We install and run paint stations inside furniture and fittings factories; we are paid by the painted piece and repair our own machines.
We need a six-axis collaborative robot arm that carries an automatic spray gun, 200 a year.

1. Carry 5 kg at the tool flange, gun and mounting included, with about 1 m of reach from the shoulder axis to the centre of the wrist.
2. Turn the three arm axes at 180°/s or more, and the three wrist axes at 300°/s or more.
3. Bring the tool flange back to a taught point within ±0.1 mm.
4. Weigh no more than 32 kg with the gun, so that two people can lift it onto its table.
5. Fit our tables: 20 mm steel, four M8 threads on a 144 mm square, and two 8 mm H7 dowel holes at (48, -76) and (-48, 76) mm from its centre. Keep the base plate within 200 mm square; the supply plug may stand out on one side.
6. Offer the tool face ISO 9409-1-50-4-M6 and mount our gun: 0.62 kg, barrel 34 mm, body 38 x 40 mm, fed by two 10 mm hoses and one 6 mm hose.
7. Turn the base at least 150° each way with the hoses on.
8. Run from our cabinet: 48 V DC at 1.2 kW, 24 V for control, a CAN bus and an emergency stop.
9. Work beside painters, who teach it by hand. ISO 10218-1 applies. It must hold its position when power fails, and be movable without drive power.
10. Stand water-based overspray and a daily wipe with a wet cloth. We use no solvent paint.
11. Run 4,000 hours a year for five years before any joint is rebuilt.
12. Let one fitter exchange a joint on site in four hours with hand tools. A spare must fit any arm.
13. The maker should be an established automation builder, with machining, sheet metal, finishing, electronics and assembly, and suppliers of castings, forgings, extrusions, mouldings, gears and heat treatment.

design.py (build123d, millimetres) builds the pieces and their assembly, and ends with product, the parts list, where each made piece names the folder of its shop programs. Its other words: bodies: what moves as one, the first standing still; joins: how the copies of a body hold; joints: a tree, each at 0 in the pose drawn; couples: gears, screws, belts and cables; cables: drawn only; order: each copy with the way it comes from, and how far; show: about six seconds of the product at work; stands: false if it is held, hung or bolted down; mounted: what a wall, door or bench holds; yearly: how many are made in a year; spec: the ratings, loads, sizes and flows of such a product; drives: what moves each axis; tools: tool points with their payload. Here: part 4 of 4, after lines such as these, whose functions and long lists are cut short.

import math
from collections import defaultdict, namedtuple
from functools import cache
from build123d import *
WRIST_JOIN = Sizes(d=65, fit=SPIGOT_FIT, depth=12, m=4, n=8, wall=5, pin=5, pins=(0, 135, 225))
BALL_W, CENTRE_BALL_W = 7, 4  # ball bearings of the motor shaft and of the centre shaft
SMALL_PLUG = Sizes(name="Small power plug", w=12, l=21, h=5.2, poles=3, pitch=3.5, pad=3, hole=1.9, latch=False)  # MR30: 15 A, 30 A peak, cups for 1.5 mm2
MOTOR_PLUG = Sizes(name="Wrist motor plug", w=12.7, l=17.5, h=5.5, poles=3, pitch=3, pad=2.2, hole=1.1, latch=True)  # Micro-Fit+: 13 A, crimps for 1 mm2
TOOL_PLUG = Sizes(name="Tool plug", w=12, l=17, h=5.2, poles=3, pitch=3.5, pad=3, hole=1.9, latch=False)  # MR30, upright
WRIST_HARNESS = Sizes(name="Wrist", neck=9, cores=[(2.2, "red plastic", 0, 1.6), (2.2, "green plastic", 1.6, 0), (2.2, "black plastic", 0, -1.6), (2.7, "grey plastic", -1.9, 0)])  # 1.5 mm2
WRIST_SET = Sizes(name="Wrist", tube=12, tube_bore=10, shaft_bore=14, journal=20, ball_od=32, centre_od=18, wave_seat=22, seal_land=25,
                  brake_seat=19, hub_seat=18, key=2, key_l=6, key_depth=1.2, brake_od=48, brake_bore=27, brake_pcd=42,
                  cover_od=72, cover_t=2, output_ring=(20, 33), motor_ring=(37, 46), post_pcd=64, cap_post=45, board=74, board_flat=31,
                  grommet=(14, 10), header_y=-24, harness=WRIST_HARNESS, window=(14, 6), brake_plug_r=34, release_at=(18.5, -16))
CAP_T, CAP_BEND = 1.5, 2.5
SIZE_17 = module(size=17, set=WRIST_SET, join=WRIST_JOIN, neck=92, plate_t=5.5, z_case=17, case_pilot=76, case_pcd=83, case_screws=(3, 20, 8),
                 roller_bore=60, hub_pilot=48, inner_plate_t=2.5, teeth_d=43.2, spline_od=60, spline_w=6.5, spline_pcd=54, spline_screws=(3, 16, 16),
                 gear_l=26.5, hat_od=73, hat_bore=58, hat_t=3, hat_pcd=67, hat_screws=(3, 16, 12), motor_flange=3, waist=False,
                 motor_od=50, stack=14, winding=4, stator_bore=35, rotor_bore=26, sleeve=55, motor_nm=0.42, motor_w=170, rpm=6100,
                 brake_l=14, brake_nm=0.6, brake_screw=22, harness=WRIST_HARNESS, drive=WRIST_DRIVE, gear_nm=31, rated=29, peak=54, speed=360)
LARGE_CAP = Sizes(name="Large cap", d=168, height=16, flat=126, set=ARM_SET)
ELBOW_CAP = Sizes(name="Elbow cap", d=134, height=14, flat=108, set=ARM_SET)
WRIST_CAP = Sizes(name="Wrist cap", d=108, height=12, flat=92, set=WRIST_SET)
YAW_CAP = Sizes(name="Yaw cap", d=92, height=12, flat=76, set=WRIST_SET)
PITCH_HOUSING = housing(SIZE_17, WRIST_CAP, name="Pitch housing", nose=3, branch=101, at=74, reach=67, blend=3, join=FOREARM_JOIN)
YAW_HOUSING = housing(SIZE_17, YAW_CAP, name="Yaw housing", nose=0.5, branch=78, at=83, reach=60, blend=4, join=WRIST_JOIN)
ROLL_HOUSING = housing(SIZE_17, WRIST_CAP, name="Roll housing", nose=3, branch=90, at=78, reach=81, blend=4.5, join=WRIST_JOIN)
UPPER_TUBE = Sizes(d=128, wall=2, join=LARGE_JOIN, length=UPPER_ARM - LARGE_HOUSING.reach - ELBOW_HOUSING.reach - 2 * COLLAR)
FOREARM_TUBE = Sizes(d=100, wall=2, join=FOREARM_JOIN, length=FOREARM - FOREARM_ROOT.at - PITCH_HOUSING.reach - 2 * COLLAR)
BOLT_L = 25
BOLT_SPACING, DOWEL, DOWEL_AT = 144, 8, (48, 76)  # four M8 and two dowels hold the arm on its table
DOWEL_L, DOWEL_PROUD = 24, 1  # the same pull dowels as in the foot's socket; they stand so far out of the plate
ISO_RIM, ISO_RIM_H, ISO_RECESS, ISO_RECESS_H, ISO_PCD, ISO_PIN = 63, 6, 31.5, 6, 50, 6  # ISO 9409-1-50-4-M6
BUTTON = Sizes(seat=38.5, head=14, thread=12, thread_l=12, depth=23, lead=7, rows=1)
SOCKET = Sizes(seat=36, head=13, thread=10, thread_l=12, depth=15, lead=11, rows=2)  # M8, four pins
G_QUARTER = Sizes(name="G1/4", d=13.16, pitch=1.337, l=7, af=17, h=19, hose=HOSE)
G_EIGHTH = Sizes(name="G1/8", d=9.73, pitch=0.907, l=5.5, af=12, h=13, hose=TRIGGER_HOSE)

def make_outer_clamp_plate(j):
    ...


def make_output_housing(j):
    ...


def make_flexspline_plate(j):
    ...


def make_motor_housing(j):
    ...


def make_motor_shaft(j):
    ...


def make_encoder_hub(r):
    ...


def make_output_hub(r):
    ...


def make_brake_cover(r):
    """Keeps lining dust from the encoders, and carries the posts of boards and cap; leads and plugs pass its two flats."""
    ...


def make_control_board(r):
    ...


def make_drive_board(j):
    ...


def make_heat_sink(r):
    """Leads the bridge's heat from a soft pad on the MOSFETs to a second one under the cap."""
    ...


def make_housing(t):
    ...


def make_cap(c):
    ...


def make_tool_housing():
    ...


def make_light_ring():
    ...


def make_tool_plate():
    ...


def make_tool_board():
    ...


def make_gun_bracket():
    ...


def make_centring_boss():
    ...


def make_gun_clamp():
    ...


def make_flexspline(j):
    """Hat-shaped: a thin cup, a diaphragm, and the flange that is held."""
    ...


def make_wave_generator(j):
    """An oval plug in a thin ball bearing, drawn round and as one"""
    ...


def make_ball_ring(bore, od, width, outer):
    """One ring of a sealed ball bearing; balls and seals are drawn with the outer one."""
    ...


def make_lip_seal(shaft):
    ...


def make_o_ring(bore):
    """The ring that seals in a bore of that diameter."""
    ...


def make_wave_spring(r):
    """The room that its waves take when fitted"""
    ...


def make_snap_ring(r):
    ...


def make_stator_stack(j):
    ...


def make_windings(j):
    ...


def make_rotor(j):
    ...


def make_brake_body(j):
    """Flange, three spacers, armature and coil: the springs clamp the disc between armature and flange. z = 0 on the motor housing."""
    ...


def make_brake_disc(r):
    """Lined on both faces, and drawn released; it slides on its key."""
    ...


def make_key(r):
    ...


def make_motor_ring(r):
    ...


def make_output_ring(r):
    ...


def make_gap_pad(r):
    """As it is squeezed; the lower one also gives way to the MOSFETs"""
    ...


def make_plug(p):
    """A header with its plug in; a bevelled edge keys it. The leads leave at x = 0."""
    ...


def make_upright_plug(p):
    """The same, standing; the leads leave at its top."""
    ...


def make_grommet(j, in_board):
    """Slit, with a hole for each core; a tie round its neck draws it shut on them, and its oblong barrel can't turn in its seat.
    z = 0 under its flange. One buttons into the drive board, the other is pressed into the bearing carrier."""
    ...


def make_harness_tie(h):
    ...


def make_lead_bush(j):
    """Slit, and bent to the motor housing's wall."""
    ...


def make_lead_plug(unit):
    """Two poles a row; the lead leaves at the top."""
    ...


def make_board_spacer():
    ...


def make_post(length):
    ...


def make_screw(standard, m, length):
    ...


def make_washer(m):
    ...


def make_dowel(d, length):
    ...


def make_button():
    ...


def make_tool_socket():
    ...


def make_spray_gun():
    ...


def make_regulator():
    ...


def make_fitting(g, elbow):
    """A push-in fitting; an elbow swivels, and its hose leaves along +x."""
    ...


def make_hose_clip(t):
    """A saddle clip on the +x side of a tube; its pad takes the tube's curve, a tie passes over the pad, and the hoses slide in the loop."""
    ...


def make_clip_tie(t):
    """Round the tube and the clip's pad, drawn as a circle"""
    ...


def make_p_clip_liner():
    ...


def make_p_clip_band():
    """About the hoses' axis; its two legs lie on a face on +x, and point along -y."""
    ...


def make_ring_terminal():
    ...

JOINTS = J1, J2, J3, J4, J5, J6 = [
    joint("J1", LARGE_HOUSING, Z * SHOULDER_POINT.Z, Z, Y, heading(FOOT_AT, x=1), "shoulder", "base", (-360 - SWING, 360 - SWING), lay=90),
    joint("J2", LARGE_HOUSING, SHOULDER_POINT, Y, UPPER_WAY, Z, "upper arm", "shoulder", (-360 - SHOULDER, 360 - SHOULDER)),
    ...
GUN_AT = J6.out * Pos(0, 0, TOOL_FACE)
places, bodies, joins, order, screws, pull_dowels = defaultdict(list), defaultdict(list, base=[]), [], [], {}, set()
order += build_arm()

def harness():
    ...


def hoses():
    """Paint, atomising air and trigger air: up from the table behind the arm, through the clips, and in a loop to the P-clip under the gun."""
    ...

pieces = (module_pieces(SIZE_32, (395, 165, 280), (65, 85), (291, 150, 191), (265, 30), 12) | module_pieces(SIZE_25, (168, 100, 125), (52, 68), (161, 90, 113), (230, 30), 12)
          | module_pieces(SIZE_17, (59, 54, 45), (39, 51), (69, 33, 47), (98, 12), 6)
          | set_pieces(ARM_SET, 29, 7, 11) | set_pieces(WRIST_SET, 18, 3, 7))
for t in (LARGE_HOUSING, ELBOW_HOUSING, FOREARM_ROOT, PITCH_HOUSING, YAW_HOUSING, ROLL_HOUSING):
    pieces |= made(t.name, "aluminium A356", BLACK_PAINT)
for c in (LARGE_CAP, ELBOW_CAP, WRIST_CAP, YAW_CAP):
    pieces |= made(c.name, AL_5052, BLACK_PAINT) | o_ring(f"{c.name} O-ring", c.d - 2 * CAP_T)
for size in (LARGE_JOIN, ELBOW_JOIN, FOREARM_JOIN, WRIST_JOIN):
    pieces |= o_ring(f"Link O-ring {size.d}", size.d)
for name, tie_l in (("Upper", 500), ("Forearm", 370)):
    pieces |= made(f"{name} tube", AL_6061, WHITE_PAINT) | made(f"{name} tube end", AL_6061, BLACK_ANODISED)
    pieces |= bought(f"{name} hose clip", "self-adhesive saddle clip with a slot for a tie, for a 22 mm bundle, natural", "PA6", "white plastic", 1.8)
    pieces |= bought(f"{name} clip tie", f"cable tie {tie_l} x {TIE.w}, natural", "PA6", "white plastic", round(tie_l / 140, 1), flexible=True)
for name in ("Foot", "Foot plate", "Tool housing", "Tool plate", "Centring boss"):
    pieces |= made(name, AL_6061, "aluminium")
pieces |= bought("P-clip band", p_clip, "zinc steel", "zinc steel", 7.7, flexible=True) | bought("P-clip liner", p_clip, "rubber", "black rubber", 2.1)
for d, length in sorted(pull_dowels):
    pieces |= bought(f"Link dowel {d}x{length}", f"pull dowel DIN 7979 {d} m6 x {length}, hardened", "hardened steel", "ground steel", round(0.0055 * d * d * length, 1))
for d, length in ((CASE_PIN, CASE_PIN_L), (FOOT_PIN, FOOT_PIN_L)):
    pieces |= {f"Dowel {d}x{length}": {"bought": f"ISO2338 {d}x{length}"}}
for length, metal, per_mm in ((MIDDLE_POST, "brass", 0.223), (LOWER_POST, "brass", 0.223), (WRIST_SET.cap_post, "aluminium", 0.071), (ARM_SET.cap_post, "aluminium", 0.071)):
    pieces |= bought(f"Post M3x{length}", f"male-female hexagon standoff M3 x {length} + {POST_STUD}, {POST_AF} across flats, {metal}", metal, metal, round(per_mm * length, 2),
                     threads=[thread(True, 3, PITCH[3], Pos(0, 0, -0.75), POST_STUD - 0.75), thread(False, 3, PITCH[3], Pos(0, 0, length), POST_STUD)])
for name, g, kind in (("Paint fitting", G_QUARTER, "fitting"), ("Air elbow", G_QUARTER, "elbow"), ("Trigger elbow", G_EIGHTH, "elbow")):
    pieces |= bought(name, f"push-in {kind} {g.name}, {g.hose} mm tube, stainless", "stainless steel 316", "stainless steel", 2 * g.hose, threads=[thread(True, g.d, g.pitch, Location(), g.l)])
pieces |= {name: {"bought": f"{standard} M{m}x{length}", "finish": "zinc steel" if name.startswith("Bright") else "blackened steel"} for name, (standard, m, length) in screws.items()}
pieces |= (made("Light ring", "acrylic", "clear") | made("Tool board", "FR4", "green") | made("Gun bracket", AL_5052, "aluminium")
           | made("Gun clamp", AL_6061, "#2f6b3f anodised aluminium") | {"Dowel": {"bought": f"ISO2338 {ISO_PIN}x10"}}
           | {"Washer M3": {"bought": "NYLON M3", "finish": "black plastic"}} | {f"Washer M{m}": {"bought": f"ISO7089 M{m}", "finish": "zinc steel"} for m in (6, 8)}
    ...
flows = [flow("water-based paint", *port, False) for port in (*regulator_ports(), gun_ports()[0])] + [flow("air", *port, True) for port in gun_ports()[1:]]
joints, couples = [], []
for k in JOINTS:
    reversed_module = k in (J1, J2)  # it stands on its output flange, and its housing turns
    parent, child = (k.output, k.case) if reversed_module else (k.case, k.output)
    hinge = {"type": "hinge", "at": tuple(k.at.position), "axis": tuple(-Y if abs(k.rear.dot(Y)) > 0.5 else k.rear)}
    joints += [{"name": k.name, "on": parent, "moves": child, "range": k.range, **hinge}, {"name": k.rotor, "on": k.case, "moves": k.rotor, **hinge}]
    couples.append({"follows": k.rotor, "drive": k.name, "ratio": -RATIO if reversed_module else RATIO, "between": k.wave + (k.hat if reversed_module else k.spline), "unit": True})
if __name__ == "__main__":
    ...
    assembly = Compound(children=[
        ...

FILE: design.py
        *[at * make_screw("ISO4762", 3, 16) for at in places["Screw M3x16"]],  # Screw M3x16
        *[at * make_output_housing(SIZE_17) for at in places["Output housing 17"]],  # Output housing 17
        *[at * make_flexspline(SIZE_17) for at in places["Flexspline 17"]],  # Flexspline 17
        *[at * make_o_ring(SIZE_17.case_pilot) for at in places["Housing O-ring 17"]],  # Housing O-ring 17
        *[at * make_motor_housing(SIZE_17) for at in places["Motor housing 17"]],  # Motor housing 17
        *[at * make_lead_bush(SIZE_17) for at in places["Lead bush 17"]],  # Lead bush 17
        *[at * make_stator_stack(SIZE_17) for at in places["Stator stack 17"]],  # Stator stack 17
        *[at * make_windings(SIZE_17) for at in places["Stator windings 17"]],  # Stator windings 17
        *[at * make_flexspline_plate(SIZE_17) for at in places["Flexspline plate 17"]],  # Flexspline plate 17
        *[at * make_motor_shaft(SIZE_17) for at in places["Motor shaft 17"]],  # Motor shaft 17
        *[at * make_rotor(SIZE_17) for at in places["Rotor 17"]],  # Rotor 17
        *[at * make_wave_generator(SIZE_17) for at in places["Wave generator 17"]],  # Wave generator 17
        *[at * make_wave_spring(WRIST_SET) for at in places["Wrist wave spring"]],  # Wrist wave spring
        *[at * make_ball_ring(WRIST_SET.journal, WRIST_SET.ball_od, BALL_W, False) for at in places["Wrist shaft bearing inner ring"]],  # Wrist shaft bearing inner ring
        *[at * make_ball_ring(WRIST_SET.journal, WRIST_SET.ball_od, BALL_W, True) for at in places["Wrist shaft bearing outer ring"]],  # Wrist shaft bearing outer ring
        *[at * make_lip_seal(WRIST_SET.seal_land) for at in places["Wrist input seal"]],  # Wrist input seal
        *[at * make_key(WRIST_SET) for at in places["Wrist key"]],  # Wrist key
        *[at * make_snap_ring(WRIST_SET) for at in places["Wrist snap ring"]],  # Wrist snap ring
        *[at * make_brake_body(SIZE_17) for at in places["Brake body 17"]],  # Brake body 17
        *[at * make_brake_disc(SIZE_17.set) for at in places["Brake disc 17"]],  # Brake disc 17
        *[at * make_brake_cover(WRIST_SET) for at in places["Wrist brake cover"]],  # Wrist brake cover
        *[at * make_screw("ISO4762", 3, 20) for at in places["Screw M3x20"]],  # Screw M3x20
        *[at * make_screw("ISO4762", 3, 22) for at in places["Screw M3x22"]],  # Screw M3x22
        *[at * make_encoder_hub(WRIST_SET) for at in places["Wrist encoder hub"]],  # Wrist encoder hub
        *[at * make_output_hub(WRIST_SET) for at in places["Wrist output hub"]],  # Wrist output hub
        *[at * make_ball_ring(WRIST_SET.tube, WRIST_SET.centre_od, CENTRE_BALL_W, False) for at in places["Wrist centre bearing inner ring"]],  # Wrist centre bearing inner ring
        *[at * make_ball_ring(WRIST_SET.tube, WRIST_SET.centre_od, CENTRE_BALL_W, True) for at in places["Wrist centre bearing outer ring"]],  # Wrist centre bearing outer ring
        *[at * make_motor_ring(WRIST_SET) for at in places["Wrist motor encoder ring"]],  # Wrist motor encoder ring
        *[at * make_output_ring(WRIST_SET) for at in places["Wrist output encoder ring"]],  # Wrist output encoder ring
        *[at * make_control_board(WRIST_SET) for at in places["Wrist control board"]],  # Wrist control board
        *[at * make_drive_board(SIZE_17) for at in places["Wrist drive board"]],  # Wrist drive board
        *[at * make_grommet(SIZE_17, True) for at in places["Grommet 17"]],  # Grommet 17
        *[at * make_grommet(SIZE_17, False) for at in places["Output grommet 17"]],  # Output grommet 17
        *[at * make_harness_tie(WRIST_HARNESS) for at in places["Wrist harness tie"]],  # Wrist harness tie
        *[at * make_plug(SMALL_PLUG) for at in places["Small power plug"]],  # Small power plug
        *[at * make_plug(MOTOR_PLUG) for at in places["Wrist motor plug"]],  # Wrist motor plug
        *[at * make_heat_sink(WRIST_SET) for at in places["Wrist heat sink"]],  # Wrist heat sink
        *[at * make_gap_pad(WRIST_SET) for at in places["Wrist gap pad"]],  # Wrist gap pad
        *[at * make_post(WRIST_SET.cap_post) for at in places["Post M3x45"]],  # Post M3x45
        *[at * make_housing(PITCH_HOUSING) for at in places["Pitch housing"]],  # Pitch housing
        *[at * make_outer_clamp_plate(SIZE_17) for at in places["Outer clamp plate 17"]],  # Outer clamp plate 17
        *[at * make_lip_seal(SIZE_17.land) for at in places["Output seal 17"]],  # Output seal 17
        *[at * make_housing(YAW_HOUSING) for at in places["Yaw housing"]],  # Yaw housing
        *[at * make_o_ring(WRIST_JOIN.d) for at in places["Link O-ring 65"]],  # Link O-ring 65
        *[at * make_housing(ROLL_HOUSING) for at in places["Roll housing"]],  # Roll housing
        *[at * make_screw("ISO10642", 4, 18) for at in places["Countersunk screw M4x18"]],  # Countersunk screw M4x18
        *[at * make_tool_housing() for at in places["Tool housing"]],  # Tool housing
        *[at * make_light_ring() for at in places["Light ring"]],  # Light ring
        *[at * make_tool_plate() for at in places["Tool plate"]],  # Tool plate
        *[at * make_board_spacer() for at in places["Board spacer"]],  # Board spacer
        *[at * make_tool_board() for at in places["Tool board"]],  # Tool board
        *[at * make_upright_plug(TOOL_PLUG) for at in places["Tool plug"]],  # Tool plug
        *[at * make_lead_plug(BUTTON) for at in places["Button plug"]],  # Button plug
        *[at * make_lead_plug(SOCKET) for at in places["Socket plug"]],  # Socket plug
        *[at * make_screw("ISO7045", 3, 12) for at in places["Pan screw M3x12"]],  # Pan screw M3x12
        *[at * make_button() for at in places["Teach button"]],  # Teach button
        *[at * make_tool_socket() for at in places["Tool socket"]],  # Tool socket
        *[at * make_screw("ISO10642", 4, 12) for at in places["Bright countersunk screw M4x12"]],  # Bright countersunk screw M4x12
        *[at * make_o_ring(LARGE_CAP.d - 2 * CAP_T) for at in places["Large cap O-ring"]],  # Large cap O-ring
        *[at * make_cap(LARGE_CAP) for at in places["Large cap"]],  # Large cap
        *[at * make_washer(3) for at in places["Washer M3"]],  # Washer M3
        *[at * make_screw("ISO7045", 3, 6) for at in places["Pan screw M3x6"]],  # Pan screw M3x6
        *[at * make_o_ring(ELBOW_CAP.d - 2 * CAP_T) for at in places["Elbow cap O-ring"]],  # Elbow cap O-ring
        *[at * make_cap(ELBOW_CAP) for at in places["Elbow cap"]],  # Elbow cap
        *[at * make_o_ring(WRIST_CAP.d - 2 * CAP_T) for at in places["Wrist cap O-ring"]],  # Wrist cap O-ring
        *[at * make_cap(WRIST_CAP) for at in places["Wrist cap"]],  # Wrist cap
        *[at * make_o_ring(YAW_CAP.d - 2 * CAP_T) for at in places["Yaw cap O-ring"]],  # Yaw cap O-ring
        *[at * make_cap(YAW_CAP) for at in places["Yaw cap"]],  # Yaw cap
        *[at * make_gun_bracket() for at in places["Gun bracket"]],  # Gun bracket
        *[at * make_centring_boss() for at in places["Centring boss"]],  # Centring boss
        *[at * make_gun_clamp() for at in places["Gun clamp"]],  # Gun clamp
        *[at * make_regulator() for at in places["Paint regulator"]],  # Paint regulator
        *[at * make_spray_gun() for at in places["Spray gun"]],  # Spray gun
        *[at * make_dowel(ISO_PIN, 10) for at in places["Dowel"]],  # Dowel
        *[at * make_washer(6) for at in places["Washer M6"]],  # Washer M6
        *[at * make_screw("ISO4762", 6, 16) for at in places["Bright screw M6x16"]],  # Bright screw M6x16
        *[at * make_screw("ISO4762", 5, 16) for at in places["Bright screw M5x16"]],  # Bright screw M5x16
        *[at * make_fitting(G_QUARTER, False) for at in places["Paint fitting"]],  # Paint fitting
        *[at * make_fitting(G_QUARTER, True) for at in places["Air elbow"]],  # Air elbow
        *[at * make_fitting(G_EIGHTH, True) for at in places["Trigger elbow"]],  # Trigger elbow
        *[at * make_screw("ISO4762", 5, 30) for at in places["Bright screw M5x30"]],  # Bright screw M5x30
        *[at * make_ring_terminal() for at in places["Ring terminal"]],  # Ring terminal
        *[at * make_p_clip_band() for at in places["P-clip band"]],  # P-clip band
        *[at * make_p_clip_liner() for at in places["P-clip liner"]],  # P-clip liner
        *[at * make_screw("ISO4762", 5, 8) for at in places["Bright screw M5x8"]],  # Bright screw M5x8
        *[at * make_hose_clip(UPPER_TUBE) for at in places["Upper hose clip"]],  # Upper hose clip
        *[at * make_hose_clip(FOREARM_TUBE) for at in places["Forearm hose clip"]],  # Forearm hose clip
        *[at * make_clip_tie(UPPER_TUBE) for at in places["Upper clip tie"]],  # Upper clip tie
        *[at * make_clip_tie(FOREARM_TUBE) for at in places["Forearm clip tie"]],  # Forearm clip tie
    ])

product = {
    "name": "Six-axis collaborative spraying arm",
    "yearly": 200,
    "pieces": pieces,
    "bodies": dict(bodies),
    # Screws and link dowels are set with medium thread locker: it seals the radial holes, and keeps the dowels from walking, yet lets a puller draw them.
    # Flange sealant lies under the foot and under each bearing carrier, between each outer clamp plate and its output housing,
    # and on both faces of each flexspline's flange. Neither is listed as a join
    "joins": joins,
    # The ranges are the bare arm's. The controller keeps links, gun and table apart, and with the hoses on it keeps J1 and the wrist
    # within 175 degrees each way, and J2 within 120 of upright
    "joints": joints,
    "couples": couples,
    # Rated torque is the motor's times 101 at 70% efficiency, or less; peak is within the reducer's repeated peak.
    "drives": [{"joint": k.name, "by": k.motor, "rated": k.j.rated, "peak": k.j.peak, "speed": k.j.speed, "brake": True} for k in JOINTS],
    # Gun, bracket and regulator, about 1.7 kg, are a part of the 5 kg; here the whole payload is added to them
    "tools": [{"on": "Tool plate-1", "at": tuple(GUN_AT.position), "payload_kg": 5}],
    # Rails, all from the cabinet through the base connector, and chained with the CAN pair through the power and control plugs of each drive board:
    #   48 V, 25 A (40 A peak), for the motors; the cabinet holds its main fuse and the braking resistor. A blade fuse lies at the loop plug of the first
    #   three joints: 30 A on the arm drive boards of J1 and J2, and 15 A on the elbow drive board, where the thinner harness and the 15 A plugs start.
    #   24 V, fused 3 A in the cabinet, stays on in a stop: it feeds the control boards (two 3.3 V rails, 0.15 A) and, behind 1 A, the tool board and its sockets.
    #   Stop line, 48 V, fused 3 A: the only source of the brakes and of each drive board's 12 V for the gate drivers. The emergency stop opens it and the
    #   motors' rail by separate contacts; a coasting motor can't feed it, so torque ends and the brakes close whatever the controllers do.
    # Safety, two channels in each joint: beside the controller a monitor, with its own supply, read head, bus transceiver and watchdog, checks position,
    #   speed and phase currents, and holds a switch in the joint's tap of the stop line. Either channel alone ends the torque and drops the brake; both
    #   report to the cabinet, which opens the stop line if a report is late or the two differ. A comparator trips the bridge at 1.3 times the peak current.
    # Earth: from the base connector's shell to a post of each drive board and of the tool board, and by the bracket's screws and the green lead to the gun.
    # Motors: each on the MOSFET bridge of its drive board, by three leads; the white one is its thermistor's pair, which shares the brake's plug.
    #   18 A (36 A peak) on J1 and J2, 10 A (18 A) on J3, 7 A (13 A) on J4 to J6.
    # Brakes, by the blue leads: opened one by one with 48 V, then held at 12 V (0.25 A on J1 to J3, 0.13 A on the wrist); the coil's voltage is read back.
    #   Without drive power the button under a cap opens that joint's brake while it is held, from the 24 V or from a battery at the base connector.
    # Encoders: three read heads under each control board. They are awake whenever a brake can open, and an FRAM keeps the count of turns.
    # Teach buttons and tool sockets: white leads to the tool board.
    # A harness section is three loose fine-strand cores and the control cable, which twist between the two tied grommets of its joint and nowhere else;
    # its outer plugs are fitted after threading. It is drawn without the 2 mm to spare between the grommets, and without the spare length,
    # in it and in the white leads, that lets a socket be drawn apart
    # Paint, atomising air and trigger air are switched off the arm; the hoses slide in their clips, so that the elbow's loop feeds the wrist.
    "cables": harness() + hoses(),
    "order": order,
    "show": [{"move": {"J1": 25, "J2": 25, "J3": 20, "J4": -25, "J5": -15, "J6": 20}, "seconds": 1.2},
             {"move": {"J1": -30, "J5": 20, "J6": -25}, "seconds": 1.4},
             {"move": {"J2": 5, "J3": 65, "J4": -60}, "seconds": 0.8},
             {"move": {"J1": 25, "J5": -15, "J6": 20}, "seconds": 1.4},
             {"move": {"J1": 0, "J2": -20, "J3": -105, "J4": 40, "J5": 0, "J6": 0}, "seconds": 1.6},
             {"move": {"J2": 0, "J3": 0, "J4": 0}, "seconds": 1.2}],
    "stands": False,
    "mounted": ["Foot plate-1", *[f"Bright screw M8x{BOLT_L}-{n}" for n in range(1, 5)], *[f"Link dowel {DOWEL}x{DOWEL_L}-{n}" for n in (1, 2)]],
    "spec": {"grams": 24600, "volts": 48, "watts": 1200, "mates": [["Tool plate-1", "PCD 50"], ["Foot plate-1", f"holes {BOLT_SPACING}"]],
             "flows": flows},
}
